**Background**

Machine shops and packers need a floor-standing robot arm to load machines and move parts between stations. The product is a six-axis jointed industrial robot. It is driven by an existing control cabinet, which stands apart and takes 400 to 480 V. About 1,500 will be built a year. It is a middle-priced product: cost matters, but not at the expense of accuracy or service life.

**Goals**

- Carry 16 kg in normal duty and 19.2 kg (190 N) at most, with the load's centre 150 mm beyond the tool face and 120 mm off its axis.
- Reach 2,013 mm from the upright axis to the wrist centre.
- Serve the full circle round the foot, with no dead sector.
- Turn each of the three main axes at 150 degrees/s or more, and each wrist axis at 380 degrees/s or more.
- Return to a taught point within 0.05 mm.
- Bring a field bus, 24 V at 4 A and air at 7 bar to sockets at the forearm, for the customer's tool.

**Constraints**

- Mass of the arm: 260 kg.
- Folded for transport, it stands no higher than 1.6 m.
- The tool face follows ISO 9409-1-50-7-M6.
- The foot fits existing floor plates with four M20 anchors on a 310 mm square.
- Protection to IP65, in air of 5 to 55 °C.
- The three main axes need mechanical limits beyond their controlled travel.
- A power failure must not let the arm drop.
- Any motor must be exchangeable without scrapping other parts.

# The design

**What the stretched arm asks of the shoulder**

I start with the arm held out level, because that pose sizes most of the machine. The shoulder axis A2 stands 160 mm ahead of the upright axis A1. With a link of 980 mm, a forearm of 860 mm and a rise of 150 mm at the elbow, the reach is 160 + 980 + √(860² + 150²) = 2,013 mm. The flange lies 153 mm past the wrist centre. At the worst tilt of the hand, with its offset turned outward as well, the load's centre is 2.18 m from A2.

My mass estimates are 34 kg for the link, 41 kg for the arm with its motors and 14 kg for the wrist, centred about 0.43, 1.09 and 1.85 m out. The holding torque at A2 is then 190 × 2.18 + 9.81 × (34 × 0.43 + 41 × 1.09 + 14 × 1.85) = about 1,250 Nm. I rate A2 at 1,400 Nm, with 3,500 Nm peak for acceleration. That is a thin margin, but it spares me a balancer, which would add mass and a wearing part.

At A3 the same sum gives about 390 Nm, against 600 rated. At A4 and A5 the load's lever is √(303² + 120²) = 326 mm, so it asks 62 Nm, and the tilting hand adds about 4. The ratings of 72 and 87 Nm would bear even twice that 4. A6 needs 190 × 0.12 = 23 Nm and has 34. A1 lifts nothing. With 16 kg the stretched arm has an inertia of about 230 kg·m², so its peak of 2,500 Nm gives 11 rad/s² and full speed in a third of a second.

**One link, hung on one side**

A fork would hold the elbow from both sides. It would also have to span the A3 motor, which ends 221 mm out on the far side, while the link's own face lies 108 mm out on the near side. That makes a fork 330 mm wide inside. I use a single hollow link instead, screwed to one side of shoulder and elbow. It bows out until its inner face is 142 mm from the middle plane, and the arm housing, whose body reaches 97 mm, folds past it.

The link is cast in A356 with walls of 9 to 10 mm. At its waist, 96 mm wide and about 120 mm deep, the static moment is near 800 Nm and the section modulus about 95,000 mm³: 8 MPa, or 37 at the drive's peak of 3,500 Nm. Strength doesn't decide here, but stiffness and mass do; the notched open ends still need a fatigue calculation. Ductile iron of the same section would bend 2.4 times less and weigh 22 kg more. The arm would then come to 277 kg before any cable, 17 over its limit, and A2 would have only 50 Nm to spare. So I chose the aluminium.

The screws' heads bear on it, so the 24 at the shoulder are drawn to 17 kN each, which is 160 MPa under a head. With a friction of 0.15 they still carry 24 × 17 × 0.15 × 68 = 4,160 Nm, against the drive's peak of 3,500. A torque wrench can fall a quarter short, though, which leaves 3,120. So a steel ring has to go under these heads, to let them be drawn to 25 kN. The 24 smaller ones at the elbow are drawn to 11 kN, for the same pressure, and carry 24 × 11 × 0.15 × 57 = 2,260 Nm, against 1,200.

**Drives for the three main axes**

A1 must be hollow, because the harness climbs through it. Its motor therefore stands beside the axis, and a pinion of 24 teeth drives a wheel of 86 on a hollow cycloidal reducer of 35:1. A2 takes the same motor and the same wheel, with a reducer of 39:1. A coaxial motor would suit A2 too, but its reducer would then have to make the whole 140:1, and A2 would share no wheel with A1. A3 is smaller and has its motor on the axis, at 131:1.

The speeds check out: 200 degrees/s × 125.4 is 4,180 rpm at A1, and A2 and A3 run at about 4,080 and 4,150, all under the motors' 4,500. At A2 the motor's 12 Nm standing torque gives 12 × 140 = 1,680 Nm before losses. All three gear rooms hold oil, so these motors are bought with shaft seals. Every motor has a spring-applied brake.

**Getting three motions through the forearm**

Motors in the wrist would be the simplest drive, but each is 60 mm square and 180 mm long, and their cables would have to follow ±350 degrees of A4. I put all three behind the elbow, side by side. The shafts that this needs weigh about 4 kg, so the load on A2 hardly drops. The gain is a slim wrist with no cable in it.

Three shafts run one inside the other. Belts from 22 to 36 teeth drive the outer two, and a bellows coupling drives the inner one. Strain wave reducers of 50:1 sit at the joints, giving 82:1 for A4 and A5 and 50:1 for A6. The motors then run at 5,860 and 5,250 rpm, under their 6,500. The long shafts could whirl. With extra bearings between them I estimate the first whirl at 6,600 rpm, against 5,250 for the fastest; this has to be tested.

A6 must get past the tilting joint. A mitre gear straight to the flange would need an opening in the wrist body along the whole ±130 degrees of swing. Instead a cross shaft on the tilt axis drives a short belt in the swing frame, and a second mitre pair turns the motion to the flange. A shim behind each mitre gear sets its backlash, which is patient bench work.

**More than a full turn at the foot**

A1 turns ±185 degrees, so a fixed stop would block part of the circle. A dog on the column takes a slider along a guide on the base, until the slider meets a buffer on a steel sleeve. The drive's peak puts 2,500 / 0.205 = 12 kN on the sleeve. Its section is π/4 × (22² − 18²) = 126 mm², so it carries 97 MPa and survives. At full speed the stretched arm brings ½ × 230 × 3.49² = 1,400 J, or about 1,640 J with the motor's rotor. The sleeve then folds at about 50 kN over 33 mm and is replaced. A2 and A3 have polyurethane buffers, which catch an overrun at set-up speed only.

The harness lies in a loose loop in the base. From its clamp there to its grommet in the column 1.14 m are free, so a turn of 185 degrees twists it by 162 degrees a metre. It leaves the column in a conduit, runs inside the link and ends at the arm. The tool's lines have a conduit of their own outside the link, up to a socket plate under the forearm. Both hang in free loops at shoulder and elbow.

**Castings, and what 1,500 a year allows**

Base and column are sand cast in ductile iron. Link, arm housing, forearm, wrist body and swing frame are sand cast in A356, because A2 has to lift them. The hollow of the forearm extension is wider than both its mouths, so a metal core could not be drawn; sand cores suit the volume. Most castings get 1.5 degrees of draft and 3 mm of stock on machined faces. The small belt cover is open on one side and can be cast in a permanent mould. Brackets and sheet covers are laser cut, so they need no press tools.

I buy motors, reducers, bearings, belts and mitre gears. Foam gaskets, sealant, O-rings and lip seals keep water out and oil in.

**Assembly and service**

The base takes the stop and the A1 reducer, then the column, which is screwed on from below. Motors, the A2 reducer and the link follow. The wrist is built on a bench with its two inner shafts, slides into the forearm from the front, and gets its rear bearing and pulley last. These slide on, because nothing can back up a press by then. The finished arm is screwed to the link through its open upper end. A hatch over both belts lets a fitter guide them on and read their tension. A1 to A3 each have oil plugs for filling and draining. Before anyone releases a brake by hand, the arm must be slung.

**Against the brief**

- Payload: the holding torques are met by calculation at every axis. At A2, 1,250 of 1,400 Nm leaves 150 Nm for the conduits and cables, which the sum leaves out. They weigh about 7 kg in all, and even if all of it hung 1 m out, it would ask only 9.81 × 7 × 1 = 69 Nm. But 1,319 Nm is too near the rating while the masses are estimates: link, arm and wrist have to be weighed. If they ask more, A2 needs a higher ratio, for which its speed leaves room. The tilting loads on the reducers' bearings, and their life, are to be tested.
- Reach: met, 2,013 mm.
- Full circle: met, 370 degrees.
- Speed: met; the slowest main axis makes 175 degrees/s against 150, the slowest wrist axis 430 against 380.
- Repeatability: missed on reversal, otherwise to be tested. A1's spur gears have 0.08 mm of backlash, which is 0.08 / 86 / 35 × 2,013 = 0.054 mm at full reach when the approach reverses. The cycloidal reducer can add a minute of arc, or 0.6 mm. So the manual has to ask for programs that enter a taught point by the same path each time, as the trade's own figures assume, and the return has to be measured that way. The buyer must say whether that is enough; if not, A1 and A2 need split, sprung wheels, and A1 to A3 reducers with less play. The A356 link bends further than an iron one, so its settling has to be tested too.
- Tool services: the sockets are there, and the air couplings bear 10 bar against 7. The 24 V line's voltage drop at 4 A has to be worked out.
- Mass: missed, by about 5 kg. Base, column, link, arm and wrist come to 50 + 116 + 34 + 41 + 14 = 255 kg by estimate. About 50 m of cable at 0.11 kg/m and 4 m of conduit at 0.3 kg/m add 7 kg, and about 3 litres of oil in A1 to A3 add 3 kg, which makes 265. Whatever the arm weighs over 260 kg must come off the column's casting, whose stiffness then has to be checked.
- Folded height: met, 1,412 mm against 1,600.
- Tool face and anchors: met; seven M6 holes on a 50 mm circle, and four of 22 mm on a 310 mm square.
- IP65 and temperature: to be tested.
- Mechanical limits: present on all three axes, but missed at A2 and A3. A1's needs a crash test with 19.2 kg, which adds about 110 J. Those of A2 and A3 don't stop a full-speed blow or a free fall; after one, stop and reducer are changed. Both need crush sleeves like A1's, sized to stop the loaded arm at full speed; the force on the lugs and the travel lost have to be worked out. Against the fall, the sling remains.
- Holding without power: met at rest. The brakes on all six motors hold 20 × 140 = 2,800 Nm at A2, 9 × 131 = 1,180 at A3, 164 at A4 and A5 and 100 at A6, all well over the loads. How far the arm sinks before they close is to be tested.
- Service: met; with the arm slung, since the brakes sit in the motors, each motor comes off by its screws. A2 and A3 are drained first, and A6's coupling is loosened. The A1 sleeves, and those that A2 and A3 are to get, are spent after a hard blow.
- Cost: not costed; quotes for 1,500 a year are needed before release.

The model that follows has neither the crush sleeves of A2 and A3, nor the steel ring at the shoulder, nor the lighter column yet. It can't be released without them, nor before the stops of all three axes are crash-tested and the whole arm is weighed with its cables and oil.

design.py (build123d, millimetres) builds the pieces and their assembly, and ends with product, the parts list, where each made piece names the folder of its shop programs. Its other words: bodies: what moves as one, the first standing still; joins: how the copies of a body hold; joints: a tree, each at 0 in the pose drawn; stops: copies that meet at the end of a range; couples: gears, screws, belts and cables; followers: pushed along until they touch; cables: drawn only; order: each copy with the way it comes from, and how far; show: about six seconds of the product at work; stands: false if it is held, hung or bolted down; mounted: what a wall, door or bench holds; pushed: stays until it is moved on; yearly: how many are made in a year; spec: the ratings, loads, sizes and flows of such a product; drives: what moves each axis; tools: tool points with their payload. Part 1 of 5:

FILE: design.py
"""Six-axis industrial robot, 16 kg at 2,013 mm, folded into its transport pose."""

import math
from bisect import bisect
from functools import cache
from itertools import accumulate
from typing import NamedTuple

from build123d import *


# ---- Axes
A2_AHEAD, A2_HIGH = 160, 520
LINK, ARM_RISE, FOREARM, HAND = 980, 150, 860, 153
POSE = {"A1": 0, "A2": -137, "A3": 137, "A4": 0, "A5": 90, "A6": 0}
TRAVEL = {"A1": (-185, 185), "A2": (-185, 65), "A3": (-138, 175), "A4": (-350, 350), "A5": (-130, 130), "A6": (-350, 350)}
DRAFT = 1.5  # degrees, on castings where no other is given
STOCK = 3  # on cast faces that are machined

X, Y, Z, ORIGIN = Vector(1, 0, 0), Vector(0, 1, 0), Vector(0, 0, 1), Vector()
SHOULDER = Vector(A2_AHEAD, 0, A2_HIGH)
ON_LINK = Pos(SHOULDER) * Rot(0, POSE["A2"], 0)
ON_ARM = ON_LINK * Pos(LINK, 0, 0) * Rot(0, POSE["A3"], 0)
ON_FOREARM = ON_ARM * Pos(0, 0, ARM_RISE)
ON_WRIST = ON_FOREARM * Pos(FOREARM, 0, 0)

PITCH = {3: 0.5, 4: 0.7, 5: 0.8, 6: 1, 8: 1.25, 10: 1.5, 12: 1.75, 16: 2}
CLEARANCE = {3: 3.4, 4: 4.5, 5: 5.5, 6: 6.6, 8: 9, 10: 11, 12: 13.5}
CAP_HEAD = {3: (5.5, 2.5), 4: (7, 3), 5: (8.5, 4), 6: (10, 5), 8: (13, 6), 10: (16, 8), 12: (18, 10)}  # ISO 4762: head, key
TIGHT = 0.02  # comes off the bore of a pressed hub
PLAY = 0.04  # comes off a pilot
GASKET_T, GASKET_GAP, GASKET_HOLE = 1.5, 1, 10.4  # closed-cell NBR foam, free and squeezed; in each hole a washer takes the screw's force


def pilot(d):
    """The spigot of a bought motor or reducer, or a seat that a ring or gear slides onto, h7."""
    return d - 0.02


def recess(d):
    """Its bore, where an end mill circles it, H8."""
    return d + 0.05


def housing(d):
    """A bearing's seat, M7."""
    return d - 0.01


def sliding(d):
    """The seat of a floating bearing, H7."""
    return d + 0.01


def journal(d):
    """A ground seat, k5."""
    return d + (0.01 if d > 18 else 0.005)


# ---- Places
def facing(origin, out, along=None):
    """The plane at origin that looks toward out. Its x is the piece's x, or y where it looks along x."""
    out = Vector(out)
    return Plane(origin, x_dir=along or (Y if abs(out.X) > 0.99 else X - out * out.X), z_dir=out)


def seated(origin, out, along=None):
    return facing(origin, out, along).location


def polar(radius, angle):
    return radius * math.cos(math.radians(angle)), radius * math.sin(math.radians(angle))


def spread(count, start=0):
    return tuple(start + k * 360 / count for k in range(count))


def grouped(middles, offsets):
    return tuple(m + o for m in middles for o in offsets)


def circle(centre, axis, radius, angles):
    """Points round an axis: about x from y to z, about y from x to z, about z from x to y."""
    u, v = (Y, Z) if axis.X else (X, Z) if axis.Y else (X, Y)
    return [Vector(centre) + u * polar(radius, a)[0] + v * polar(radius, a)[1] for a in angles]


class Ring(NamedTuple):
    """A circle of screws."""
    size: int
    radius: float
    angles: tuple

    def at(self, centre, axis):
        return circle(centre, axis, self.radius, self.angles)


# ---- Sketches
def polygon(points, plane=Plane.XY, radius=0):
    with BuildSketch(plane) as sketch:
        Polygon(*points, align=None)
        if radius:
            fillet(sketch.vertices(), radius)
    return sketch.sketch


def disc(d, plane=Plane.XY, at=(0, 0), bore=0):
    with BuildSketch(plane) as sketch:
        with Locations(at):
            Circle(d / 2)
            if bore:
                Circle(bore / 2, mode=Mode.SUBTRACT)
    return sketch.sketch


def rectangle(x0, x1, y0, y1, plane=Plane.XY, radius=0):
    return polygon([(x0, y0), (x1, y0), (x1, y1), (x0, y1)], plane, radius)


def centred(wide, high, plane=Plane.XY, radius=0):
    return rectangle(-wide / 2, wide / 2, -high / 2, high / 2, plane, radius)


def egg(a, ra, b, rb, plane=Plane.XY):
    """Two circles, about the points a and b, joined by their tangents."""
    a, b = Vector(a), Vector(b)
    way = (b - a).normalized()
    lean = math.degrees(math.acos((ra - rb) / (b - a).length))
    left, right = way.rotate(Axis.Z, lean), way.rotate(Axis.Z, -lean)
    with BuildSketch(plane) as sketch:
        with BuildLine():
            ThreePointArc(a + left * ra, a - way * ra, a + right * ra)
            Line(a + right * ra, b + right * rb)
            ThreePointArc(b + right * rb, b + way * rb, b + left * rb)
            Line(b + left * rb, a + left * ra)
        make_face()
    return sketch.sketch


def outline(points, plane=Plane.XY):
    """A closed outline through corners (u, v), rounded corners (u, v, radius), and lists of points that lie on a smooth curve."""
    runs = [[q[:2] for q in p] if isinstance(p, list) else [p[:2]] for p in points]
    with BuildSketch(plane) as sketch:
        with BuildLine():
            for run, after in zip(runs, runs[1:] + runs[:1]):
                if len(run) > 1:
                    Spline(*run)
                Line(run[-1], after[0])
        make_face()
        for u, v, radius in (p for p in points if isinstance(p, tuple) and len(p) == 3):
            fillet(sketch.vertices().sort_by_distance((u, v, 0))[0], radius)
    return sketch.sketch


# ---- Features
def turn(profile, origin=ORIGIN, axis=Z, mode=Mode.ADD):
    """Revolves a profile of (radius, station) about an axis."""
    plane = facing(origin, axis)
    revolve(outline(profile, Plane(origin, x_dir=plane.x_dir, z_dir=-plane.y_dir)), Axis(origin, axis), mode=mode)


def tube(bore, d, z0, z1, lead=0, inner_lead=0):
    """The profile of a ring, or of a bar if it has no bore."""
    r, b = d / 2, bore / 2
    points = [(b, z0 + inner_lead), (b + inner_lead, z0), (r - lead, z0), (r, z0 + lead), (r, z1 - lead), (r - lead, z1), (b + inner_lead, z1), (b, z1 - inner_lead)]
    return list(dict.fromkeys(points))


def block(x0, x1, y0, y1, z0, z1, mode=Mode.ADD):
    extrude(rectangle(x0, x1, y0, y1, Plane.XY.offset(z0)), z1 - z0, dir=Z, mode=mode)


def roof(start, way, depth, pull, reach=200, draft=DRAFT):
    """The room between two faces that lie depth apart at the parting, and lean toward each other away from it."""
    lean = reach * math.tan(math.radians(draft))
    side = Plane(start, x_dir=way, z_dir=way.cross(pull))
    return Solid.extrude(polygon([(0, 0), (lean, -reach), (depth - lean, -reach), (depth, 0), (depth - lean, reach), (lean, reach)], side.offset(-400)).face(), side.z_dir * 800)


def ridged(sketch, way, depth, pull):
    """A pad on a casting that stands square to the pull: both its ends have draft."""
    start = sketch.face().center()
    start -= pull * start.dot(pull)
    with BuildPart() as pad:
        extrude(sketch, depth, dir=way)
        add(roof(start + way * 0.05, way, depth - 0.1, pull, 100), mode=Mode.INTERSECT)
    return pad.part


def revolved(profile, origin=ORIGIN, axis=Z):
    with BuildPart() as part:
        turn(profile, origin, axis)
    return part.part


def lying(profile, axis, pull, origin=ORIGIN):
    """A round body of a casting whose axis lies in the parting: both its ends have draft."""
    low, high = profile[0][1] + 0.05, profile[-1][1] - 0.05
    return revolved(profile, origin, axis) & roof(origin + axis * low, axis, high - low, pull)


def flow_in(part, body, radius):
    """Adds a body to a casting, with a fillet where the two meet."""
    before = part.part
    add(body)
    fillet(new_edges(before, body, combined=part.part), radius)


class Holes(NamedTuple):
    """Holes that enter at spots and run against out. kind: drilled, tapped or reamed; sink: a counterbore (d, depth)."""
    spots: list
    out: Vector
    d: float
    depth: float
    kind: str = "drilled"
    through: bool = False
    sink: tuple = ()

    @property
    def pilot(self):
        return round(self.d - PITCH[self.d], 1) if self.kind == "tapped" else self.d - 0.2 * (self.kind == "reamed")

    @property
    def pilot_depth(self):
        return self.depth + (0 if self.through else 3 * PITCH[self.d] if self.kind == "tapped" else self.kind == "reamed")

    def solids(self):
        steps = [(self.d, self.depth), *([(self.pilot, self.pilot_depth)] * (self.pilot_depth > self.depth)), *([self.sink] * bool(self.sink))]
        return [Solid.make_cylinder(d / 2, depth, facing(p, -self.out)) for p in self.spots for d, depth in steps]

    def seats(self, lift=0):
        """Where the screws' heads bear."""
        return [seated(p + self.out * (lift - (self.sink[1] if self.sink else 0)), self.out) for p in self.spots]

    def threads(self):
        return [{"male": False, "d": self.d, "pitch": PITCH[self.d], "from": tuple(p), "to": tuple(p - self.out * self.depth)} for p in self.spots]


def tapped(spots, out, size, depth, through=False):
    return Holes([Vector(p) for p in spots], out, size, depth, "tapped", through)


def passing(spots, out, size, depth, sink=()):
    return Holes([Vector(p) for p in spots], out, CLEARANCE[size], depth, "drilled", True, sink)


def reamed(spots, out, d, depth, through=False):
    return Holes([Vector(p) for p in spots], out, d, depth, "reamed", through)


class Cut(NamedTuple):
    """What a cutter takes away above a floor. d, island: its diameters, if it is round; lead: the chamfer at its mouth."""
    floor: Plane
    shape: Sketch
    height: float
    d: float = 0
    island: float = 0
    lead: float = 0

    def solids(self):
        body = [Solid.extrude(self.floor * face, self.floor.z_dir * self.height) for face in self.shape.faces()]
        if self.lead and self.island:
            r, top = self.island / 2, self.height
            body.append(self.floor.location * revolved([(r - self.lead, top), (r + 1, top - self.lead - 1), (r + 1, top)]))
        elif self.lead:
            body.append(Solid.make_cone(self.d / 2 - self.lead, self.d / 2 + self.lead, 2 * self.lead, self.floor.offset(self.height - 2 * self.lead)))
        return body


def spot(centre, out, d, height, island=0, lead=0):
    """A round face, cut down to centre. The island may be a spigot, with a lead-in."""
    return Cut(facing(centre, out), disc(d, bore=island), height, d, island, lead)


def bore(mouth, out, d, depth, lead=0.8):
    return Cut(facing(Vector(mouth) - out * depth, out), disc(d), depth, d, 0, lead)


def flat(centre, out, length, width, height, along=None):
    return Cut(facing(centre, out, along), rectangle(-length / 2, length / 2, -width / 2, width / 2, radius=min(11, width / 2 - 1)), height)


def scallops(centre, out, inner, cutter, middles, half, height):
    """Pockets for screw heads round a flange: a cutter swung half each way about the axis, in to the radius inner."""
    with BuildSketch() as sketch:
        SlotArc(Wire([Edge.make_circle(inner + cutter / 2, start_angle=-half, end_angle=half)]), cutter)
    return Cut(facing(centre, out), Sketch([sketch.face().rotate(Axis.Z, m) for m in middles]), height)


class Notch(NamedTuple):
    """A zeroing notch: a vee of 90 degrees across a milled face that looks toward out."""
    middle: Vector
    out: Vector
    along: Vector
    length: float
    depth: float = 2

    def solids(self):
        end = Plane(self.middle - self.along * self.length / 2, x_dir=self.out, z_dir=self.along)
        return [Solid.extrude(polygon([(-self.depth, 0), (1, -self.depth - 1), (1, self.depth + 1)], end).face(), self.along * self.length)]


class GaugeHole(Holes):
    """For the pin of a zeroing gauge: reamed right down to its floor."""

    @property
    def pilot_depth(self):
        return self.depth


def gauge_hole(mouth, out):
    return GaugeHole([Vector(mouth)], out, 4, 7, "reamed")


def dowel_slot(mouth, out, along, depth):
    """For a dowel that only clocks: it is free by 1 each way along, toward the pilot or dowel that locates."""
    with BuildSketch() as sketch:
        SlotOverall(DOWEL + 2, DOWEL + PLAY)
    return Cut(facing(Vector(mouth) - out * depth, out, along), sketch.sketch, depth)


DRILL_POINT = 0.3  # of its diameter, at 118 degrees
GREASE_THREAD, GREASE_THREAD_DEEP, GREASE_DRILLED, GREASE_WAY = 8, 13.5, 15, 4


class GreaseHole(Holes):
    """The cone that its drill leaves is the plug's seat."""

    @property
    def pilot_depth(self):
        return GREASE_DRILLED

    def solids(self):
        return super().solids() + [Solid.make_cone(self.pilot / 2, 0, DRILL_POINT * self.pilot, facing(p - self.out * self.pilot_depth, -self.out)) for p in self.spots]


def grease_port(spots, out, wall):
    spots = [Vector(p) for p in spots]
    return {"grease": GreaseHole(spots, out, GREASE_THREAD, GREASE_THREAD_DEEP, "tapped"), "grease way": Holes(spots, out, GREASE_WAY, wall, through=True)}


def machine(features):
    for feature in features.values() if isinstance(features, dict) else features:
        add(feature.solids(), mode=Mode.SUBTRACT)


# ---- Flowing bodies
def section(x, y0, y1, z0, z1, n):
    """The outline across x: y0 to y1 wide at the parting, z0 to z1 high. n: 2 an ellipse, 6 nearly square. Both halves have draft."""
    y, half, edges = (y0 + y1) / 2, (y1 - y0) / 2, []
    for high in (z1, z0):
        lean = math.tan(math.radians(DRAFT)) * abs(high) * min(1, 4 * (n - 2))
        turns = [k * math.pi / 400 for k in range(401)]
        rise = [abs(math.sin(t)) ** (2 / n) if 0 < k < 400 else 0 for k, t in enumerate(turns)]
        fine = [Vector(x, y + (half - lean * r) * math.copysign(abs(math.cos(t)) ** (2 / n), math.cos(t)), high * r) for t, r in zip(turns, rise)]
        run = [0, *accumulate((b - a).length for a, b in zip(fine, fine[1:]))]
        spots = [(bisect(run, s := run[-1] * k / 12) - 1, s) for k in range(1, 12)]
        points = [fine[0], *(fine[i] + (fine[i + 1] - fine[i]) * ((s - run[i]) / (run[i + 1] - run[i])) for i, s in spots), fine[-1]]
        ways = [Vector(0, -lean, way * high).normalized() * (run[-1] / 12) for way in (1, -1)]
        edges.append(Edge.make_spline(points, ways, parameters=list(range(13)), scale=False))
    return Wire(edges)


def even(rows, count=14):
    """Rows at even steps, on curves that pass through the given ones and never overshoot them."""
    steps = [math.hypot(b[0] - a[0], max(abs(v - u) for u, v in zip(a[1:5], b[1:5]))) for a, b in zip(rows, rows[1:])]
    rates = [[(v - u) / h for u, v in zip(a, b)] for a, b, h in zip(rows, rows[1:], steps)]
    slopes = [rates[0], *([2 * p * q / (p + q) if p * q > 0 else 0 for p, q in zip(a, b)] for a, b in zip(rates, rates[1:])), rates[-1]]
    out = []
    for i in range(count):
        s, k = i * sum(steps) / (count - 1), 0
        while k < len(steps) - 1 and s > steps[k]:
            s, k = s - steps[k], k + 1
        t, h = s / steps[k], steps[k]
        out.append([(1 + 2 * t) * (1 - t) ** 2 * a + t * (1 - t) ** 2 * h * p + t * t * (3 - 2 * t) * b + t * t * (t - 1) * h * q for a, b, p, q in zip(rows[k], rows[k + 1], slopes[k], slopes[k + 1])])
    return out


def flowing(rows, along, pull, origin=ORIGIN):
    """A smooth solid through rows (station, across from, across to, along the pull from, to, fullness)."""
    plane = Plane(origin, x_dir=along, z_dir=pull)
    return Solid.make_loft([plane * section(*row) for row in even(rows)])


def blend(part, radius, where):
    """Rounds the edges of a part whose middles lie where the test says."""
    fillet([e for e in part.edges() if where(e @ 0.5)], radius)


class Motor(NamedTuple):
    """Servo motor with brake and resolver. The flange lies on z = 0, the shaft points to +z, the sockets stand on +x."""
    side: float
    length: float
    cap: float
    flange: float
    pilot: float
    screws: Ring
    shaft: float
    shaft_length: float
    key: float
    grams: int


CORNERS = spread(4, 45)
MAIN_MOTOR = Motor(126, 255, 30, 12, 110, Ring(8, 65, CORNERS), 24, 50, 8, 13500)
A3_MOTOR = Motor(108, 195, 20, 12, 95, Ring(8, 57.5, CORNERS), 19, 40, 6, 8200)
WRIST_MOTOR = Motor(60, 180, 0, 7, 50, Ring(5, 35, CORNERS), 14, 30, 5, 2500)


class Cycloid(NamedTuple):
    """Two-stage cycloidal reducer. The case bears on z = 0, the output faces +z."""
    flange: float
    flange_t: float
    body: float
    back: float
    collar: float
    carrier: float
    face: float
    spigot: float
    case_screws: Ring
    out_screws: Ring
    ratio: int
    grams: tuple  # case, carrier, each main bearing, each seal, input gear, and if it has them each input bearing and the input's seal
    input_bearing: tuple = ()  # bore, outside, width
    input_bearings_at: tuple = ()
    skirt: float = 0  # room behind the bearings for lip seals, where the back is not in an oil room


A1_REDUCER = Cycloid(288, 20, 240, 30, 36, 216, 40, 180, Ring(10, 133, spread(16, 11.25)), Ring(10, 100, grouped((70, 190, 310), (-30, -15, 0, 15, 30))), 35, (6000, 15800, 530, 40, 2100, 280, 20), (90, 115, 13), (-29, 29), 10)
A2_REDUCER = Cycloid(250, 17, 200, 30, 41, 172, 45, 100, Ring(8, 113, spread(28)), Ring(10, 68, spread(24, 7.5)), 39, (5400, 12600, 430, 30, 1100, 190), (40, 68, 15), (-28, 15))
A3_REDUCER = Cycloid(200, 18, 160, 28, 39, 140, 43, 80, Ring(6, 90, spread(28)), Ring(8, 57, spread(24, 7.5)), 131, (2900, 8100, 350, 25, 550))
SPIGOT_HIGH = 4
DOWEL, DOWEL_LENGTH, LONG_DOWEL, LARGE_DOWEL = 6, 16, 20, 8
A1_DOWEL_WAY = Vector(*polar(1, 10))


# ---- End stops of A2 and A3
# At the drives' peak torque the buffers bear 19 and 13 MPa, and the lugs stay under half their yield.
# They catch an overrun at set-up speed. The arm is slung before a brake is released by hand.
class Buffer(NamedTuple):
    """A block of cellular polyurethane on a steel plate, held by one sunk screw."""
    length: float
    width: float
    high: float
    screw: int


LARGE_BUFFER, SMALL_BUFFER, BUFFER_PLATE = Buffer(40, 34, 30, 8), Buffer(40, 20, 20, 6), 3


class Stop(NamedTuple):
    """A lug about a y axis with a buffer on each side. angles: where the buffers' faces lie; end: the y of the lug's milled end."""
    centre: Vector
    radius: float
    angles: tuple
    end: float
    buffer: Buffer

    @property
    def seats(self):
        rays, outs = circle(ORIGIN, Y, 1, self.angles), circle(ORIGIN, Y, 1, (self.angles[0] - 90, self.angles[1] + 90))
        return [facing(self.centre + ray * self.radius - out * self.buffer.high + Y * (self.end + self.buffer.width / 2), out, ray) for ray, out in zip(rays, outs)]

    @property
    def middle(self):
        """The way from the axis through the lug."""
        return circle(ORIGIN, Y, 1, [sum(self.angles) / 2])[0]

    def cuts(self, across):
        length, width, high, screw = self.buffer
        seats = {f"buffer seat {k + 1}": flat(p.origin + p.z_dir * (high / 2 + 1) + Y * (width / 2 + 1), -Y, high + 2, length + 24, width + 1, p.z_dir) for k, p in enumerate(self.seats)}
        return {"lug end": flat(self.centre + self.middle * (self.radius - 2) + Y * self.end, -Y, length + 28, across, STOCK + 1, self.middle), **seats}

    def threads(self):
        return {f"stop {k + 1}": tapped([p.origin], p.z_dir, self.buffer.screw, 2 * self.buffer.screw) for k, p in enumerate(self.seats)}


def stop_lug(stop, root, inward):
    (a, b), half = stop.seats, stop.buffer.length / 2
    corners = [p.origin + p.z_dir * (STOCK + 2) + p.x_dir * along for p, along in ((a, -half - inward), (a, half + 4), (b, half + 4), (b, -half - inward))]
    extrude(polygon([(p.X, p.Z) for p in corners], Plane.XZ.offset(-root), 4), root - stop.end + STOCK, taper=DRAFT)


# ---- Base
FOOT_BACK, FOOT_HALF, FOOT_T, FOOT_CORNER = -215, 185, 22, 30
ANCHOR_SQUARE, ANCHOR_HOLE = 310, 22  # four M20 anchors
BASE_TOP, BASE_R, BASE_WALL = 283, 163, 8
DECK, DECK_T = 246, 24
BOX_BACK, BOX_HALF, BOX_TOP = -243, 118, 240
WINDOW_HALF, WINDOW_LOW, WINDOW_HIGH = 96, 24, 216
PLATE_SPOTS = [(BOX_BACK, y, z) for y in (-106, -35, 35, 106) for z in (13, 84, 156, 227) if abs(y) > WINDOW_HALF or not WINDOW_LOW < z < WINDOW_HIGH]
LID_D, LID_RECESS, LID_SCREWS = 346, 7, Ring(4, 167, spread(8, 22.5))
ANCHORS = [Vector(a, b, 0) * (ANCHOR_SQUARE / 2) for a in (-1, 1) for b in (-1, 1)]
RIM = BASE_TOP - 1.5
A1_GAUGE = Vector(*polar(158, 40))  # the cartridge stands over its notch at A1 = 0
DRAIN_AT, DRAIN_D = Vector(0, BASE_R + 1, DECK - 12.5), 6
BASE_EARTH_AT, BOX_WALL = Vector(-195, BOX_HALF + 3, 60), 10
# The trailing stop of A1 lies across the connector box, opposite the column's dog
DOG_ASIDE = 44
STOP_AT, STOP_TRAVEL, GUIDE = Vector(-205, -DOG_ASIDE, BOX_TOP - 2), 50, (72, 272, 31)  # wide, long, high
GUIDE_ROWS = (-29, 29)
GUIDE_SPOTS = [Vector(x, y) for x in GUIDE_ROWS for y in (-40, -5, 30, 90, 115)]  # their counterbores keep clear of the ends of the guide's lips
# Four dowels stand in the floor of the guide, 0.4 under the slider. Their holes there have 0.1 of room, which a blow takes up.
GUIDE_PINS, GUIDE_PIN_DEEP, GUIDE_PIN_HOLE = [Vector(x, y) for x in (-10, 10) for y in (-22, 60)], 11.4, LARGE_DOWEL + 0.1

BASE_CUTS = {
    "sole": flat((-30, 0, 0), -Z, 480, 420, STOCK),
    "lid recess": bore(ORIGIN, -Z, LID_D + 2, LID_RECESS, 0),
    "box face": flat((BOX_BACK, 0, BOX_TOP / 2), -X, 280, 290, STOCK),
    "reducer seat": spot(Z * DECK, Z, A1_REDUCER.flange + 6, STOCK + 1),
    "reducer pilot": bore(Z * DECK, Z, recess(A1_REDUCER.body), DECK_T + 1),
    "rim": spot(Z * RIM, Z, 2 * BASE_R + 8, STOCK, 2 * (BASE_R - BASE_WALL) - 8),
    "notch": Notch(A1_GAUGE + Z * RIM, Z, A1_GAUGE.normalized(), 20),
    "stop seat": flat(STOP_AT - X * 7, Z, GUIDE[0] + 16, GUIDE[1] + 22, 5),
}
BASE_HOLES = {
    "anchors": Holes([p + Z * FOOT_T for p in ANCHORS], Z, ANCHOR_HOLE, FOOT_T, through=True, sink=(44, 2)),
    "reducer": tapped(A1_REDUCER.case_screws.at(Z * DECK, Z), Z, 10, DECK_T, True),
    "plate": tapped(PLATE_SPOTS, -X, 5, 11),
    "lid": tapped(LID_SCREWS.at(Z * LID_RECESS, Z), -Z, 4, 7.5),
    "guide": tapped([STOP_AT + p for p in GUIDE_SPOTS], Z, 6, 12),
    "guide dowels": reamed([STOP_AT + p for p in GUIDE_PINS], Z, LARGE_DOWEL, GUIDE_PIN_DEEP),
    "drain": Holes([DRAIN_AT], Y, 12, 15, "tapped", False, (20, 2)),
    "oil way": Holes([DRAIN_AT], Y, DRAIN_D, DRAIN_AT.Y - A1_REDUCER.body / 2 + 1, through=True),
    "earth": Holes([BASE_EARTH_AT], Y, 8, BOX_WALL, "tapped", True, (22, 2)),
}


def connector_box():
    with BuildPart() as box:
        extrude(rectangle(BOX_BACK - 36, -60, -BOX_HALF - 4, BOX_HALF + 4, Plane.XY.offset(-STOCK)), BOX_TOP + STOCK, taper=1)
        fillet(box.edges().filter_by(Axis.X).group_by(Axis.Z)[-1], 8)
    return box.part


@cache
def base_blank():
    lean = (BASE_TOP + STOCK) * math.tan(math.radians(1))
    with BuildPart() as part:
        extrude(rectangle(FOOT_BACK, FOOT_HALF, -FOOT_HALF, FOOT_HALF, Plane.XY.offset(-STOCK), FOOT_CORNER), FOOT_T + STOCK, taper=2)
        fillet(part.edges().group_by(Axis.Z)[-1], 4)
        with BuildPart(mode=Mode.PRIVATE) as barrel:
            turn([(0, -STOCK), (BASE_R + lean, -STOCK), (BASE_R, BASE_TOP, 3), (0, BASE_TOP)])
            add(connector_box())
            blend(barrel, 8, lambda p: abs(math.hypot(p.X, p.Y) - BASE_R - 2) < 3 and p.X < -100 and 0 < p.Z < BOX_TOP + 1)
        add(barrel.part)
        blend(part, 6, lambda p: abs(p.Z - FOOT_T) < 0.01 and p.X > FOOT_BACK + 20 and max(abs(p.X), abs(p.Y)) < FOOT_HALF - 12 and math.hypot(p.X, p.Y) < 215)
        split(bisect_by=Plane.YZ.offset(BOX_BACK - STOCK))
    return part.part


@cache
def base_core():
    room, under = BASE_R - BASE_WALL + 1, DECK - DECK_T
    neck, shroud = A1_REDUCER.body / 2 - STOCK, BASE_R - BASE_WALL - 1
    with BuildPart() as part:
        turn([(0, -STOCK), (room + 4, -STOCK), (room, under, 10), (neck, under), (neck, DECK + STOCK), (shroud, DECK + STOCK, 4), (shroud + 1, BASE_TOP), (0, BASE_TOP)])
        extrude(rectangle(-WINDOW_HALF, WINDOW_HALF, WINDOW_LOW, WINDOW_HIGH, Plane.YZ.offset(BOX_BACK - STOCK), 12), 140)
        extrude(rectangle(-BOX_HALF + 7, BOX_HALF - 7, 20, under - 2, Plane.YZ.offset(BOX_BACK + 20), 12), 125)
    return part.part


def make_base():
    with BuildPart() as part:
        add(base_blank())
        add(base_core(), mode=Mode.SUBTRACT)
        machine(BASE_CUTS)
        machine(BASE_HOLES)
    return part.part


# ---- Rotating column
SOLE = DECK + A1_REDUCER.face
DISC_R, DISC_TOP = 175, 312
MAIN_MODULE, MAIN_PINION_TEETH, MAIN_WHEEL_TEETH = 2, 24, 86  # the spur stage of A1 and A2
MAIN_CENTRES, A1_MOTOR_ANGLE, A2_MOTOR_ANGLE = MAIN_MODULE * (MAIN_PINION_TEETH + MAIN_WHEEL_TEETH) / 2, 130, 213
A1_MOTOR_AT = Vector(*polar(MAIN_CENTRES, A1_MOTOR_ANGLE), 410)
A2_MOTOR_AT = circle(SHOULDER + Y * 65, Y, MAIN_CENTRES, [A2_MOTOR_ANGLE])[0]
DRUM_R, A2_SEAT, DRUM_STEP, DRUM_BACK = 136, -35, 30, 58
GEAR_ROOM_BACK, DRUM_RECESS, NECK_BACK = 23, 33, 10
CHAMBER_ROOF, TUNNEL_FLOOR, TUNNEL_ROOF, TUNNEL_HALF = 320, 332, 390, 29
CABLE_TUBE_D = 62
A1_DOWEL_AT = Z * SOLE + A1_DOWEL_WAY * A1_REDUCER.out_screws.radius
FRONT_PAD, REAR_PAD = 196, -184
PLATE_SEAT = 310
A2_STOP, A2_GAUGE_R = Stop(SHOULDER, 157, (212.5, 267.5), -90, LARGE_BUFFER), 133
PINION_BEARING, PINION_BEARING_AT, PINION_SEAT = (40, 68, 15), 322, (319, 342)  # 6008, just above the A1 pinion's teeth
CARTRIDGE_GRIP = 18
MOUND = [(0, SOLE - 8), (DISC_R, SOLE - 8), (DISC_R, DISC_TOP - 2, 5), [(140, DISC_TOP + 1), (122, 317), (106, 329), (84, 341), (50, 347)], (0, 352)]
# Rows: z, x from, x to, y from, y to, fullness
NECK_ROWS = [(305, -70, 165, -104, 118, 2.2), (335, -55, 168, -80, 96, 2.4), (362, -52, 182, -52, 70, 2.8), (400, -48, 205, -35, 54, 3.6), (460, -10, 200, -29, 51, 4), (545, 40, 170, -26, 46, 4)]
TOWER_ROWS = [(300, -128, -12, -48, 132, 2.8), (345, -134, -6, -44, 140, 3.6), (392, -141, -1, -40, 154, 7), (416, -141, -1, -40, 154, 7)]
NECK_ROOM = [(12, 334), (138, 334), (152, 392), (86, 412), (22, 412)]
EYE_AT = SHOULDER + Vector(51, 33, DRUM_R + 1)
COLUMN_HOLDERS = {"harness": Vector(-15, -160, PLATE_SEAT), "supply": Vector(-72, -222, PLATE_SEAT)}
HOLDER_SCREW = {"harness": 30, "supply": 34}
CONDUIT_PLATE_SPOTS = [(-62, -140, PLATE_SEAT), (56, -136, PLATE_SEAT), COLUMN_HOLDERS["harness"] + Y * HOLDER_SCREW["harness"]]
GUARD_SPOTS = [(REAR_PAD, y, 298) for y in (-40, 40)]
# The dog's head lies in a slot between two cheeks, which take the blow
DOG_AT, DOG_WIDE, DOG_SLOT, CHEEK, CHEEK_TOP = Vector(FRONT_PAD, DOG_ASIDE, SOLE), 28, 36, 40, 330
CHEEK_BACK = 136  # leaves room for the probe on the A1 cartridge
DOG_HEAD, DOG_SPOTS = 58, [Z * z for z in (11, 33)]
A2_OIL_ANGLES = (20, 290)  # the level plug, which leaves air for the warm oil to swell into, and the drain
MOTOR_BOSS_D = 132  # a land of 5.5 all round the groove of the A2 motor's O-ring
COLUMN_CUTS = {
    "sole": spot(Z * SOLE, -Z, 450, 10),
    "reducer pilot": bore(Z * SOLE, -Z, recess(A1_REDUCER.spigot), CHAMBER_ROOF - SOLE),
    "dowel slot": dowel_slot(A1_DOWEL_AT, -Z, A1_DOWEL_WAY, DOWEL_LENGTH / 2 + 1),
    "tube seat": bore(Z * CHAMBER_ROOF, -Z, CABLE_TUBE_D, TUNNEL_FLOOR - CHAMBER_ROOF + 1),
    "A1 motor seat": flat(A1_MOTOR_AT + Vector(-10, -26, 0), Z, 150, 216, 50),
    "A1 motor pilot": bore(A1_MOTOR_AT, Z, recess(MAIN_MOTOR.pilot), 5),
    "pinion bearing seat": bore((A1_MOTOR_AT.X, A1_MOTOR_AT.Y, PINION_SEAT[1]), Z, sliding(PINION_BEARING[1]), PINION_SEAT[1] - PINION_SEAT[0]),
    "plate seat": flat((-15, -157, PLATE_SEAT), Z, 220, 72, 16),
    "A2 reducer seat": spot(SHOULDER + Y * A2_SEAT, -Y, A2_REDUCER.flange + 6, 22),
    "A2 reducer pilot": bore(SHOULDER + Y * A2_SEAT, -Y, recess(A2_REDUCER.body), A2_REDUCER.back + 2),
    "A2 motor seat": flat(A2_MOTOR_AT + X * 4, Y, 140, 146, STOCK + 1),
    "A2 motor pilot": bore(A2_MOTOR_AT, Y, recess(MAIN_MOTOR.pilot), 5),
    "front pad": flat((FRONT_PAD, 20, 308), X, 176, 64, 6),
    "rear pad": flat((REAR_PAD, 0, 298), -X, 160, 44, 6),
    "dog slot": Cut(facing(DOG_AT + Z * DOG_HEAD, -Z), centred(2 * DOG_SLOT, DOG_WIDE, radius=6.5), DOG_HEAD),
    **A2_STOP.cuts(126),
    "notch": Notch(SHOULDER + A2_STOP.middle * (A2_STOP.radius - 4) + Y * A2_STOP.end, -Y, A2_STOP.middle, 56),
}
COLUMN_HOLES = {
    "A1 reducer": tapped(A1_REDUCER.out_screws.at(Z * SOLE, Z), -Z, 10, 23),
    "A1 motor": tapped(MAIN_MOTOR.screws.at(A1_MOTOR_AT, Z), Z, 8, 15),
    "plate": tapped(CONDUIT_PLATE_SPOTS, Z, 6, 14),
    "eye": tapped([EYE_AT], Z, 12, 18),
    "A2 reducer": tapped(A2_REDUCER.case_screws.at(SHOULDER + Y * A2_SEAT, Y), -Y, 8, 15),
    "A2 motor": tapped(MAIN_MOTOR.screws.at(A2_MOTOR_AT, Y), Y, 8, 15),
    "A2 oil": Holes(circle(SHOULDER + Y * DRUM_RECESS, Y, 78, A2_OIL_ANGLES), Y, 12, DRUM_RECESS - GEAR_ROOM_BACK, "tapped", True, (20, 1.5)),
    "A1 oil": Holes([Vector(A1_MOTOR_AT.X, 156, 372)], Y, 12, 30, "tapped", True, (20, 12)),
    "transport": tapped([(x, -181, 298) for x in (-56, 56)], -Y, 12, 18),
    "dog": tapped([DOG_AT - X * DOG_SLOT + p for p in DOG_SPOTS], X, 10, 20),
    "cartridge": Holes([A1_GAUGE + Z * (DISC_TOP + 1)], Z, 10, DISC_TOP + 1 - SOLE, "tapped", True, (20, DISC_TOP + 1 - SOLE - CARTRIDGE_GRIP)),
    "guard": tapped(GUARD_SPOTS, -X, 6, 12),
    **A2_STOP.threads(),
}


@cache
def column_blank():
    with BuildPart() as part:
        turn(MOUND)
        flow_in(part, flowing(TOWER_ROWS, Z, Y), 4)
        with BuildPart() as neck:
            add(flowing(NECK_ROWS, Z, Y))
            flow_in(neck, revolved([(0, A2_SEAT - STOCK), (DRUM_R - 1, A2_SEAT - STOCK, 3), (DRUM_R, 0), (DRUM_R - 2, DRUM_BACK, 12), (0, DRUM_BACK)], SHOULDER, Y), 8)
        turn([(0, A2_SEAT - STOCK), (DRUM_R + 0.3, A2_SEAT - STOCK, 3), (DRUM_R + 1.3, 0), (DRUM_R + 0.5, DRUM_STEP), (DRUM_R - 3, DRUM_STEP + 3.5), (0, DRUM_STEP + 3.5)], SHOULDER, Y)
        for x0, x1, reach, top in ((120, FRONT_PAD + STOCK, -58, DISC_TOP), (CHEEK_BACK, FRONT_PAD + STOCK, DOG_ASIDE + DOG_WIDE / 2 + CHEEK, CHEEK_TOP), *((REAR_PAD - STOCK, -120, y, DISC_TOP) for y in (-62, 62))):
            extrude(rectangle(x0, x1, SOLE - 12, top + 1, Plane.XZ, 3), -reach, taper=1)
        for x in (-62, 62):
            extrude(rectangle(x - 20, x + 20, SOLE - 12, DISC_TOP + 1, Plane.XZ.offset(120), 3), 61, taper=1)
        with BuildPart() as boss:
            x, top = EYE_AT.X, EYE_AT.Z + 0.5
            for reach in (-2, 52):
                extrude(outline([(x - 30, top, 9), (x + 17, top, 9), (x + 21, top - 19, 16), (x + 44, top - 40, 9), (x + 20, top - 56, 9), (x - 30, top - 20, 9)], Plane.XZ), -reach, taper=1)
            fillet(boss.edges().group_by(Axis.Y)[-1], 7)
        with BuildPart(mode=Mode.INTERSECT):
            add(roof(Z * (SOLE - 5.5), Z, A1_MOTOR_AT.Z - SOLE + 10.5, Y, draft=1.1))
            block(NECK_BACK, 320, -200, 200, 330, 700)
        stop_lug(A2_STOP, -20, 7)
        turn([(0, DRUM_RECESS), (120, DRUM_RECESS, 6), (122, DRUM_BACK + 30), (0, DRUM_BACK + 30)], SHOULDER, Y, Mode.SUBTRACT)
        half, x, z = MAIN_MOTOR.side / 2, A2_MOTOR_AT.X, A2_MOTOR_AT.Z
        for pad in (rectangle(NECK_BACK - 2, x + half, z - half, z + half, Plane.XZ, 14), disc(MOTOR_BOSS_D, Plane.XZ, (x, z))):
            extrude(pad, -A2_MOTOR_AT.Y - STOCK, taper=1)
    return part.part


@cache
def shoulder_core():
    """The room for the A2 reducer, its wheel and its pinion."""
    r, mouth, seat = A2_REDUCER.body / 2 - STOCK, MAIN_MOTOR.pilot / 2 - 8, A2_MOTOR_AT.Y
    with BuildPart() as part:
        turn([(0, A2_SEAT - STOCK - 1), (r, A2_SEAT - STOCK - 1), (r, GEAR_ROOM_BACK, 5), (0, GEAR_ROOM_BACK)], SHOULDER, Y)
        turn([(0, -1), (31, -1, 3), (31, GEAR_ROOM_BACK - 2), (mouth, seat - 20), (mouth, seat + STOCK + 1), (0, seat + STOCK + 1)], A2_MOTOR_AT - Y * seat, Y)
    return part.part


@cache
def column_core():
    """Gear chamber, oil room under the A1 motor, cable tunnel and the hollow of the neck."""
    chamber, mouth, seat = A1_REDUCER.spigot / 2 - STOCK, MAIN_MOTOR.pilot / 2 - 8, PINION_BEARING[1] / 2 - STOCK
    with BuildPart() as part:
        turn([(0, SOLE - 10), (chamber, SOLE - 10), (chamber, CHAMBER_ROOF - STOCK, 4), (27, CHAMBER_ROOF - STOCK), (27, TUNNEL_FLOOR + 5), (0, TUNNEL_FLOOR + 5)])
        turn([(0, 294), (seat, 294, 3), (seat, PINION_SEAT[1]), (mouth, PINION_SEAT[1], 8), (mouth, 420), (0, 420)], Vector(A1_MOTOR_AT.X, A1_MOTOR_AT.Y))
        with BuildPart() as tunnel:
            extrude(polygon([(-150, TUNNEL_FLOOR), (60, TUNNEL_FLOOR), (30, TUNNEL_ROOF), (-150, TUNNEL_ROOF)], Plane.XZ.offset(-TUNNEL_HALF)), 2 * TUNNEL_HALF, dir=-Y)
            fillet(tunnel.edges().filter_by(Axis.X), 8)
        extrude(polygon(NECK_ROOM, Plane.XZ.offset(-36), 6), 54, dir=-Y)
    return part.part


def make_column():
    with BuildPart() as part:
        add(column_blank())
        add([column_core(), shoulder_core()], mode=Mode.SUBTRACT)
        machine(COLUMN_CUTS)
        machine(COLUMN_HOLES)
    return part.part


# ---- Link arm: x from A2 to A3, bowed out toward -y
A3_SEAT = -65
A2_FACE, A3_FACE = A2_SEAT - A2_REDUCER.face, A3_SEAT - A3_REDUCER.face
A2_FLOOR, A3_FLOOR = A2_FACE - 22, A3_FACE - 20
A2_HUB_R, A3_HUB_R, LINK_WALL = 93, 81, 9
LINK_HALF_WIDTH = [(120, 81), (250, 64), (400, 52), (520, 48), (650, 50), (790, 61), (890, 74)]
LINK_OUTER = [(-100, -121), (0, -170), (125, -217), (235, -238), (345, -253), (480, -261), (620, -258), (740, -249), (835, -234), (895, -214), (980, -178), (1070, -143)]
LINK_INNER = [(-100, -85), (-30, -85), (55, -86), (120, -99), (190, -114), (300, -130), (400, -138), (532, -142), (677, -140), (790, -133), (860, -125), (925, -114), (1000, -112), (1070, -112)]
LINK_ROOF, LINK_BELLY = 0.2, 0.05  # fall of the outer and the inner face, from the ridge to the edges
LINK_CLAMPS = [Vector(181, -234, 0), Vector(812, -243, 0)]
DROP_AT, DROP_APART = Vector(868, -221, 0), 55  # two bosses beside the upper scoop, whose tails run to the parting
TAIL, TAIL_Y = -A2_GAUGE_R, (-114, -94)  # its cartridge stands over the notch at A2 = -60
ELBOW = X * LINK
# The lugs that meet the buffers, each from its inner to its outer edge: along the link from the axis, and half its width
A2_LUG, A2_LUG_FACE = ((126, 58), (160, 74)), -56
A3_LUG, A3_LUG_FACE = ((115, 12), (156, 16.5)), -100
A3_LUG_AT = ELBOW + Vector(-(A3_LUG[0][0] + A3_LUG[1][0]) / 2, A3_LUG_FACE, 0)
LINK_EARTH_AT = Vector(32, A2_FLOOR, 0)

LINK_CUTS = {
    "A2 face": spot(Y * A2_FACE, Y, 180, STOCK + 1),
    "A2 pilot": bore(Y * A2_FACE, Y, recess(A2_REDUCER.spigot), SPIGOT_HIGH + 1),
    "A3 face": spot(ELBOW + Y * A3_FACE, Y, 152, STOCK + 1),
    "A3 pilot": bore(ELBOW + Y * A3_FACE, Y, recess(A3_REDUCER.spigot), SPIGOT_HIGH + 1),
    "A2 screw seat": spot(Y * A2_FLOOR, -Y, 2 * A2_REDUCER.out_screws.radius + 22, STOCK + 1, 2 * A2_REDUCER.out_screws.radius - 22),
    "A3 screw seat": spot(ELBOW + Y * A3_FLOOR, -Y, 2 * A3_REDUCER.out_screws.radius + 22, STOCK + 1, 2 * A3_REDUCER.out_screws.radius - 22),
    **{f"clamp seat {k + 1}": flat(p, -Y, 40, 110, STOCK + 1) for k, p in enumerate(LINK_CLAMPS)},
    "probe seat": spot((TAIL, TAIL_Y[1] - CARTRIDGE_GRIP, 0), -Y, 22, STOCK),
    "earth seat": spot(LINK_EARTH_AT, -Y, 22, STOCK + 1),
    "lug face": flat(A3_LUG_AT, Y, 62, 50, STOCK + 1),
    "notch": Notch(A3_LUG_AT, Y, X, 50),
}
LINK_HOLES = {
    "A2": passing(A2_REDUCER.out_screws.at(Y * A2_FACE, Y), Y, 10, A2_FACE - A2_FLOOR),
    "A3": passing(A3_REDUCER.out_screws.at(ELBOW + Y * A3_FACE, Y), Y, 8, A3_FACE - A3_FLOOR),
    "A2 dowel": reamed([(-38, A2_FACE - SPIGOT_HIGH - 1, 0)], Y, DOWEL, DOWEL_LENGTH / 2),
    "A3 dowel": reamed([(LINK + 28, A3_FACE - SPIGOT_HIGH - 1, 0)], Y, DOWEL, DOWEL_LENGTH / 2),
    "clamps": tapped([p + Z * s * HOLDER_SCREW["supply"] for p in LINK_CLAMPS for s in (-1, 1)], -Y, 6, 12),
    "probe": tapped([(TAIL, TAIL_Y[1] - CARTRIDGE_GRIP, 0)], -Y, 10, CARTRIDGE_GRIP, True),
    "earth": tapped([LINK_EARTH_AT], -Y, 6, 11),
    "bosses": tapped([DROP_AT + Vector(0, 1.3, s * DROP_APART) for s in (-1, 1)], -Y, 6, 8),
}


def link_plan(inset):
    """The link arm seen along its axes."""
    ra, rb = A2_HUB_R - inset, A3_HUB_R - inset
    a, b = Vector(*polar(ra, 86)), Vector(*polar(rb, 93)) + ELBOW
    flank = [a, *(Vector(x, w - inset) for x, w in LINK_HALF_WIDTH), b]
    ways = [Vector(*polar(1, -4)), Vector(*polar(1, 3))]
    with BuildSketch(Plane.XZ) as sketch:
        with BuildLine():
            Spline(*flank, tangents=ways)
            Spline(*[(p.X, -p.Y) for p in flank], tangents=[(w.X, -w.Y) for w in ways])
            ThreePointArc(a, (-ra, 0), (a.X, -a.Y))
            ThreePointArc(b, (LINK + rb, 0), (b.X, -b.Y))
        make_face()
    return sketch.sketch


def link_body(inset, outer, inner):
    reach = 100
    with BuildPart() as part:
        loft([outline([[(x, y + inset + abs(z) * LINK_ROOF) for x, y in outer], [(x, y - abs(z) * LINK_BELLY) for x, y in inner[::-1]]], Plane.XY.offset(z)) for z in (-reach, 0, reach)], ruled=True)
        extrude(link_plan(inset), 300, dir=-Y, mode=Mode.INTERSECT)
    return part.part


def link_scoops():
    """The two open ends, each with the floor that it stands on."""
    return [(egg((0, 0), A2_HUB_R - 9, (84, 0), 43, Plane.XZ.offset(STOCK - A2_FLOOR)), A2_FLOOR), (egg((LINK, 0), A3_HUB_R - 9, (LINK - 54, 0), 42, Plane.XZ.offset(STOCK - A3_FLOOR)), A3_FLOOR)]


def link_lug(axis, way, edges, face, depth):
    (inner, narrow), (outer, wide) = edges
    corners = [(inner - 2, 0), (inner, narrow, 3), (outer, wide, 3), (outer + wide / 12, 0), (outer, -wide, 3), (inner, -narrow, 3)]
    return ridged(outline([(axis + way * along, *rest) for along, *rest in corners], Plane.XZ.offset(-face)), -Y, depth, Z)


@cache
def link_blank():
    with BuildPart() as part:
        add(link_body(0, LINK_OUTER, LINK_INNER))
        blend(part, 4, lambda p: abs(p.Z) > 20 and not (abs(p.X - 6.5) < 1 or abs(p.X - LINK + 4.2) < 1))
        for x, y, d in ((0, A2_FACE, 172), (LINK, A3_FACE, 144)):
            add(ridged(disc(d, Plane.XZ.offset(-y - STOCK - 1), (x, 0)), -Y, 20, Z))
        add(ridged(egg((-50, 0), 58, (TAIL, 0), 14, Plane.XZ.offset(-TAIL_Y[1])), -Y, TAIL_Y[1] - TAIL_Y[0], Z))
        for p in LINK_CLAMPS:
            add(ridged(outline([(p.X + 13, 0), (p.X + 11, 45, 9), (p.X - 11, 45, 9), (p.X - 13, 0), (p.X - 11, -45, 9), (p.X + 11, -45, 9)], Plane.XZ.offset(-p.Y + STOCK)), Y, 28, Z))
        x, far = DROP_AT.X, DROP_APART + 8
        add(ridged(outline([(x + 9.5, 0), (x + 8, far, 7.5), (x - 8, far, 7.5), (x - 9.5, 0), (x - 8, -far, 7.5), (x + 8, -far, 7.5)], Plane.XZ.offset(-DROP_AT.Y)), Y, 18, Z))
        add(link_lug(0, 1, A2_LUG, A2_LUG_FACE, 59))
        add(link_lug(LINK, -1, A3_LUG, A3_LUG_FACE + STOCK, 37))
    return part.part


@cache
def link_core():
    floors = [(x, min(y - LINK_WALL, (A2_FLOOR if x < LINK / 2 else A3_FLOOR) - STOCK - 2)) for x, y in LINK_INNER[1:-1]]
    with BuildPart() as part:
        add(link_body(LINK_WALL + 1, LINK_OUTER[1:-1], floors))
        block(30, LINK - 25, -300, 0, -100, 100, Mode.INTERSECT)
        for sketch, floor in link_scoops():
            extrude(sketch, 135, dir=-Y)
    return part.part


def make_link_arm():
    with BuildPart() as part:
        add(link_blank())
        add(link_core(), mode=Mode.SUBTRACT)
        machine(LINK_CUTS)
        machine(LINK_HOLES)
    return part.part


# ---- Arm housing: the origin lies on A3, the forearm's axis above it
CORE_LINE = Z * ARM_RISE
ARM_BACK, ARM_FRONT, ARM_R, ARM_WALL = -45, 306, 72, 6
ELBOW_R, A3_MOTOR_SEAT = 108, 6
ARM_SPIGOT, ARM_SPIGOT_PLAY = 106, 0.15  # the spigot is milled, so it has more play
BULKHEAD, BULKHEAD_T = 6, 13
ARM_SCREWS = Ring(6, 62, grouped(CORNERS, (-21, -7, 7, 21)))
FLANGE_T = 8
# Rows: x, z from, z to, y from, y to, fullness
ARM_ROWS = [(ARM_BACK - 5, -55, 55, -96, 97, 3.2), (-20, -56, 56, -96, 97, 3.2), (30, -59, 59, -93, 97, 3.1), (120, -65, 65, -82, 84, 2.6), (200, -70, 70, -74, 74, 2.2), (250, -ARM_R, ARM_R, -ARM_R, ARM_R, 2), (ARM_FRONT + 10, -ARM_R, ARM_R, -ARM_R, ARM_R, 2)]
ARM_WEB = [(-40, 20), (60, -85), (168, 84), (168, 112), (-40, 112)]
BAND_HALF, BAND_PROUD, BAND_END = 20, 1, 250  # a flat band along each side, which runs out between the screw pockets
ARM_BOSSES = [Vector(x, 0, ARM_RISE + 74) for x in (22, 160)]
FIELD, FIELD_SIZE = facing((192, -70.5, ARM_RISE + 22), (0.09, -1, 0.27)), (96, 28)  # a sunk flat above the bracket's pad
BRACKET_FACE = -78
BRACKET_SPOTS = [(x, BRACKET_FACE, 128) for x in (180, 208, 236)]
UNDER_PAD = Vector(236, 0, 74)  # the plug plate hangs on it
UNDER_SPOTS = [UNDER_PAD + Y * y for y in (-28, 28)]
MOTOR_PLATE_SPOTS = [Vector(ARM_BACK, s * y, ARM_RISE + z) for s in (-1, 1) for y, z in ((32, -44), (8, 40))]
MOTOR_PLATE_PINS = [Vector(ARM_BACK, y, ARM_RISE - 42) for y in (-47, 47)]
# A plate holds the outer ring of the A4 tube's locating bearing against its shoulder
RETAINER_SIZE, RETAINER_SPOTS = (90, 54), [Y * y for y in (-37, 37)]
# A sunk hatch opens over the middle of each belt: there it is guided onto its motor's pulley, and its tension is read
HATCH_AT, HATCH_SIZE, HATCH_PAD = Vector(-24, 0, ARM_RISE + 47), (40, 140), 13
BELT_WINDOW, BELT_WINDOWS_AT, HATCH_SPOTS = (28, 34), (-36, 36), [Y * y for y in (-61, 61)]
A3_STOP = Stop(ORIGIN, 136, (3, 34), -119, SMALL_BUFFER)
A3_GAUGE, EAR_R = Vector(0, -44, -122), 11  # in an ear under the drum; its cartridge stands over the notch at A3 = 90

ARM_CUTS = {
    "reducer seat": spot(Y * A3_SEAT, -Y, A3_REDUCER.flange + 5, 14),
    "reducer pilot": bore(Y * A3_SEAT, -Y, recess(A3_REDUCER.body), A3_REDUCER.back + 2),
    "bracket pad": flat((208, BRACKET_FACE, 128), -Y, 100, 34, 6),
    "under pad": flat(UNDER_PAD, -Z, 36, 100, 4),
    "motor seat": spot(Y * A3_MOTOR_SEAT, Y, 160, STOCK + 1),
    "motor pilot": bore(Y * A3_MOTOR_SEAT, Y, recess(A3_MOTOR.pilot), 5),
    "back": flat(CORE_LINE + X * ARM_BACK, -X, 220, 116, 14),
    "bearing face": Cut(facing(CORE_LINE + X * BULKHEAD, -X), centred(RETAINER_SIZE[0] + 2, RETAINER_SIZE[1] + 2, radius=RETAINER_SIZE[1] / 2), STOCK + 1),
    "bearing seat": bore(CORE_LINE + X * BULKHEAD, -X, housing(47), 9, 0.5),
    "spigot end": spot(CORE_LINE + X * (ARM_FRONT + SPIGOT_HIGH), X, 150, 6),
    "front": spot(CORE_LINE + X * ARM_FRONT, X, 160, SPIGOT_HIGH, ARM_SPIGOT - ARM_SPIGOT_PLAY, 0.6),
    "screw pockets": scallops(CORE_LINE + X * 254, X, 56, 50, CORNERS, 21, ARM_FRONT - FLANGE_T - 254),
    **{f"boss {k + 1}": flat(p, Z, 50, 70, 5) for k, p in enumerate(ARM_BOSSES)},
    "hatch seat": flat(HATCH_AT - X * 6, Z, HATCH_SIZE[0] + 14, HATCH_SIZE[1] + 36, 12),
    **{f"belt window {k + 1}": Cut(facing(HATCH_AT + Vector(0, y, -HATCH_PAD - 1), Z), centred(*BELT_WINDOW, radius=6.5), HATCH_PAD + 1) for k, y in enumerate(BELT_WINDOWS_AT)},
    **A3_STOP.cuts(72),
    "ear": flat(A3_GAUGE - Z * 2, Y, 56, 28, 1 - A3_GAUGE.Y),
}
ARM_HOLES = {
    "reducer": tapped(A3_REDUCER.case_screws.at(Y * A3_SEAT, Y), -Y, 6, 14),
    "bracket": tapped(BRACKET_SPOTS, -Y, 6, 12),
    "plug plate": tapped(UNDER_SPOTS, -Z, 6, 12),
    "motor": tapped(A3_MOTOR.screws.at(Y * A3_MOTOR_SEAT, Y), Y, 8, 15),
    "oil": tapped(circle(Y * A3_MOTOR_SEAT, Y, 66, (180, 270)), Y, 12, 33, True),
    "plate": tapped(MOTOR_PLATE_SPOTS, -X, 6, 13),
    "dowels": reamed(MOTOR_PLATE_PINS, -X, DOWEL, DOWEL_LENGTH / 2 + 1),
    "retainer": tapped([CORE_LINE + X * BULKHEAD + p for p in RETAINER_SPOTS], -X, 5, BULKHEAD_T, True),
    "hatch": tapped([HATCH_AT + p for p in HATCH_SPOTS], Z, 5, HATCH_PAD, True),
    "extension": passing(ARM_SCREWS.at(CORE_LINE + X * ARM_FRONT, X), X, 6, FLANGE_T),
    "extension dowel": reamed([CORE_LINE + Vector(ARM_FRONT, 0, ARM_SCREWS.radius)], X, DOWEL, DOWEL_LENGTH / 2),
    "equipment": tapped([p + Y * y for p in ARM_BOSSES for y in (-14, 14)], Z, 6, 8),
    "cartridge": tapped([A3_GAUGE], Y, 10, A3_GAUGE.Y - A3_SEAT, True),
    **A3_STOP.threads(),
}


def side_bands():
    sections = []
    for x, low, high, near, far, fullness in even(ARM_ROWS, 9):
        proud = BAND_PROUD if x < BAND_END else -3
        side = [(near - proud + 10, -BAND_HALF - 10), (near - proud, -BAND_HALF), (near - proud, BAND_HALF), (near - proud + 10, BAND_HALF + 10)]
        sections.append(Wire.make_polygon([CORE_LINE + Vector(x, y, z) for y, z in side + [(near + far - y, -z) for y, z in side]]))
    return Solid.make_loft(sections[:-1])


@cache
def arm_blank():
    back = A3_MOTOR_SEAT + STOCK
    with BuildPart() as part:
        add(flowing(ARM_ROWS, X, Y, CORE_LINE))
        add(side_bands())
        turn([(0, ARM_FRONT + SPIGOT_HIGH + STOCK), (58, ARM_FRONT + SPIGOT_HIGH + STOCK), (ARM_R + 1, ARM_FRONT + 2), (ARM_R + 1, ARM_FRONT + 20), (0, ARM_FRONT + 20)], CORE_LINE, X, Mode.SUBTRACT)
        add(roof(X * (ARM_BACK - STOCK - 1.5), X, ARM_FRONT + SPIGOT_HIGH - ARM_BACK + 2 * STOCK + 1.4, Y), mode=Mode.INTERSECT)
        turn([(0, A3_SEAT - STOCK), (ELBOW_R - 1, A3_SEAT - STOCK, 2), (ELBOW_R + 1, 0), (ELBOW_R, back, 6), (0, back)], ORIGIN, Y)
        for reach in (-48, 4):
            extrude(polygon(ARM_WEB, Plane.XZ, 10), -reach, taper=DRAFT)
        field = extrude(centred(*FIELD_SIZE, facing(FIELD.origin + Y * 10, -Y), 3), 30, taper=-2 * DRAFT, mode=Mode.PRIVATE)
        add(field.split(FIELD), mode=Mode.SUBTRACT)
        stop_lug(A3_STOP, 0, 11)
        extrude(egg((0, 8 - ELBOW_R), EAR_R + 7, (0, A3_GAUGE.Z), EAR_R + 1.5, Plane.XZ), -A3_SEAT, taper=DRAFT)
        extrude(egg((172, 128), 11, (242, 128), 10.9, Plane.XZ.offset(55)), -55 - BRACKET_FACE + STOCK, taper=DRAFT)
        for p, half, out, deep in (*((p, 26, 1, 22) for p in ARM_BOSSES), (UNDER_PAD, 38, -1, 23)):
            add(ridged(outline([(p.X + 15, 0), (p.X + 14, half, 12), (p.X - 14, half, 12), (p.X - 15, 0), (p.X - 14, -half, 12), (p.X + 14, -half, 12)], Plane.XY.offset(p.Z + 2 * out)), -Z * out, deep, Y))
        turn([(0, -22), (72, -22, 5), (73, A3_SEAT + 27), (A3_REDUCER.body / 2 - STOCK, A3_SEAT + 27), (A3_REDUCER.body / 2 - STOCK + 1, -80), (0, -80)], ORIGIN, Y, Mode.SUBTRACT)
        turn([(0, -30), (41, -30), (40, 0), (41, 20), (0, 20)], ORIGIN, Y, Mode.SUBTRACT)
    return part.part


@cache
def arm_core():
    rows = [(x, a + ARM_WALL, b - ARM_WALL, c + ARM_WALL, d - ARM_WALL, n) for x, a, b, c, d, n in ARM_ROWS[:4]]
    rows = [(ARM_BACK - 10, *rows[0][1:]), *rows[1:], (175, -58, 58, -58, 58, 2), (245, -47, 47, -47, 47, 2), (ARM_FRONT + 12, -45, 45, -45, 45, 2)]
    with BuildPart() as part:
        add(flowing(rows, X, Y, CORE_LINE))
        turn(tube(40, 260, BULKHEAD - STOCK, BULKHEAD + BULKHEAD_T), CORE_LINE, X, Mode.SUBTRACT)
        block(ARM_BACK - 12, BULKHEAD, -100, 100, HATCH_AT.Z - HATCH_PAD, HATCH_AT.Z + 20, Mode.SUBTRACT)
        for s in (-1, 1):
            extrude(polygon([(s * y, ARM_RISE - z) for y, z in ((22, 62), (26, 37), (50, 34), (66, 50))], Plane.YZ.offset(ARM_BACK - 12), 5), 34, dir=X, mode=Mode.SUBTRACT)
    return part.part


def make_arm_housing():
    with BuildPart() as part:
        add(arm_blank())
        add(arm_core(), mode=Mode.SUBTRACT)
        machine(ARM_CUTS)
        machine(ARM_HOLES)
    return part.part


# ---- Forearm extension and cone, each along z from its back face
# A dowel in each seam clocks the gauge hole of A4 to the arm housing
SEAM, A4_SEAT = 443, 701
EXTENSION, CONE = SEAM - ARM_FRONT, A4_SEAT - SEAM
SEAM_R, A4_R = 63, 62
CONE_SPIGOT, A4_BODY, A4_BODY_LENGTH = 72, 88, 30
SEAM_SCREWS = Ring(6, 46, spread(12, 15))
A4_SCREWS = Ring(5, 55, grouped(CORNERS, (-21, -7, 7, 21)))
SEAM_FLANGE, COLLAR_AT = 10, EXTENSION - 25
CONE_SKIN = [(SEAM_R, 0), (58, 65), (53, 130), (49.5, 178), (52, 203), (59, 228), (A4_R, 246), (A4_R, CONE)]
EXTENSION_CUTS = {
    "back": spot(ORIGIN, -Z, 160, 8),
    "front": spot(Z * EXTENSION, Z, 150, 8),
    "back pilot": bore(ORIGIN, -Z, ARM_SPIGOT, 26),
    "screw seat": spot(Z * (EXTENSION - SEAM_FLANGE), -Z, 104, STOCK + 1),
    "front pilot": bore(Z * EXTENSION, Z, CONE_SPIGOT, SEAM_FLANGE + 1),
}
EXTENSION_HOLES = {
    "housing": tapped(ARM_SCREWS.at(ORIGIN, Z), -Z, 6, 14),
    "cone": passing(SEAM_SCREWS.at(Z * EXTENSION, Z), Z, 6, SEAM_FLANGE),
    "housing dowel": reamed([X * ARM_SCREWS.radius], -Z, DOWEL, DOWEL_LENGTH / 2 + 1),
}
EXTENSION_SLOT = dowel_slot((SEAM_SCREWS.radius, 0, EXTENSION), Z, X, SEAM_FLANGE + 1)
CONE_CUTS = {
    "spigot end": spot(-Z * SPIGOT_HIGH, -Z, 140, 6),
    "back": spot(ORIGIN, -Z, 140, SPIGOT_HIGH, CONE_SPIGOT - PLAY, 0.6),
    "notches": scallops(Z * 4, -Z, SEAM_R - 4, 10, spread(16), 4.5, 4),
    "front": spot(Z * CONE, Z, 140, 8),
    "reducer pilot": bore(Z * CONE, Z, A4_BODY, A4_BODY_LENGTH + 2),
    "screw pockets": scallops(Z * (CONE - 41), Z, 50, 40, CORNERS, 21, 41 - FLANGE_T),
}
CONE_HOLES = {
    "extension": tapped(SEAM_SCREWS.at(ORIGIN, Z), -Z, 6, 12),
    "reducer": passing(A4_SCREWS.at(Z * CONE, Z), Z, 5, FLANGE_T),
    "dowel": reamed([X * SEAM_SCREWS.radius], -Z, DOWEL, DOWEL_LENGTH / 2),
    "A4 zero": gauge_hole((A4_R + 0.5, 0, CONE - 5), X),
}
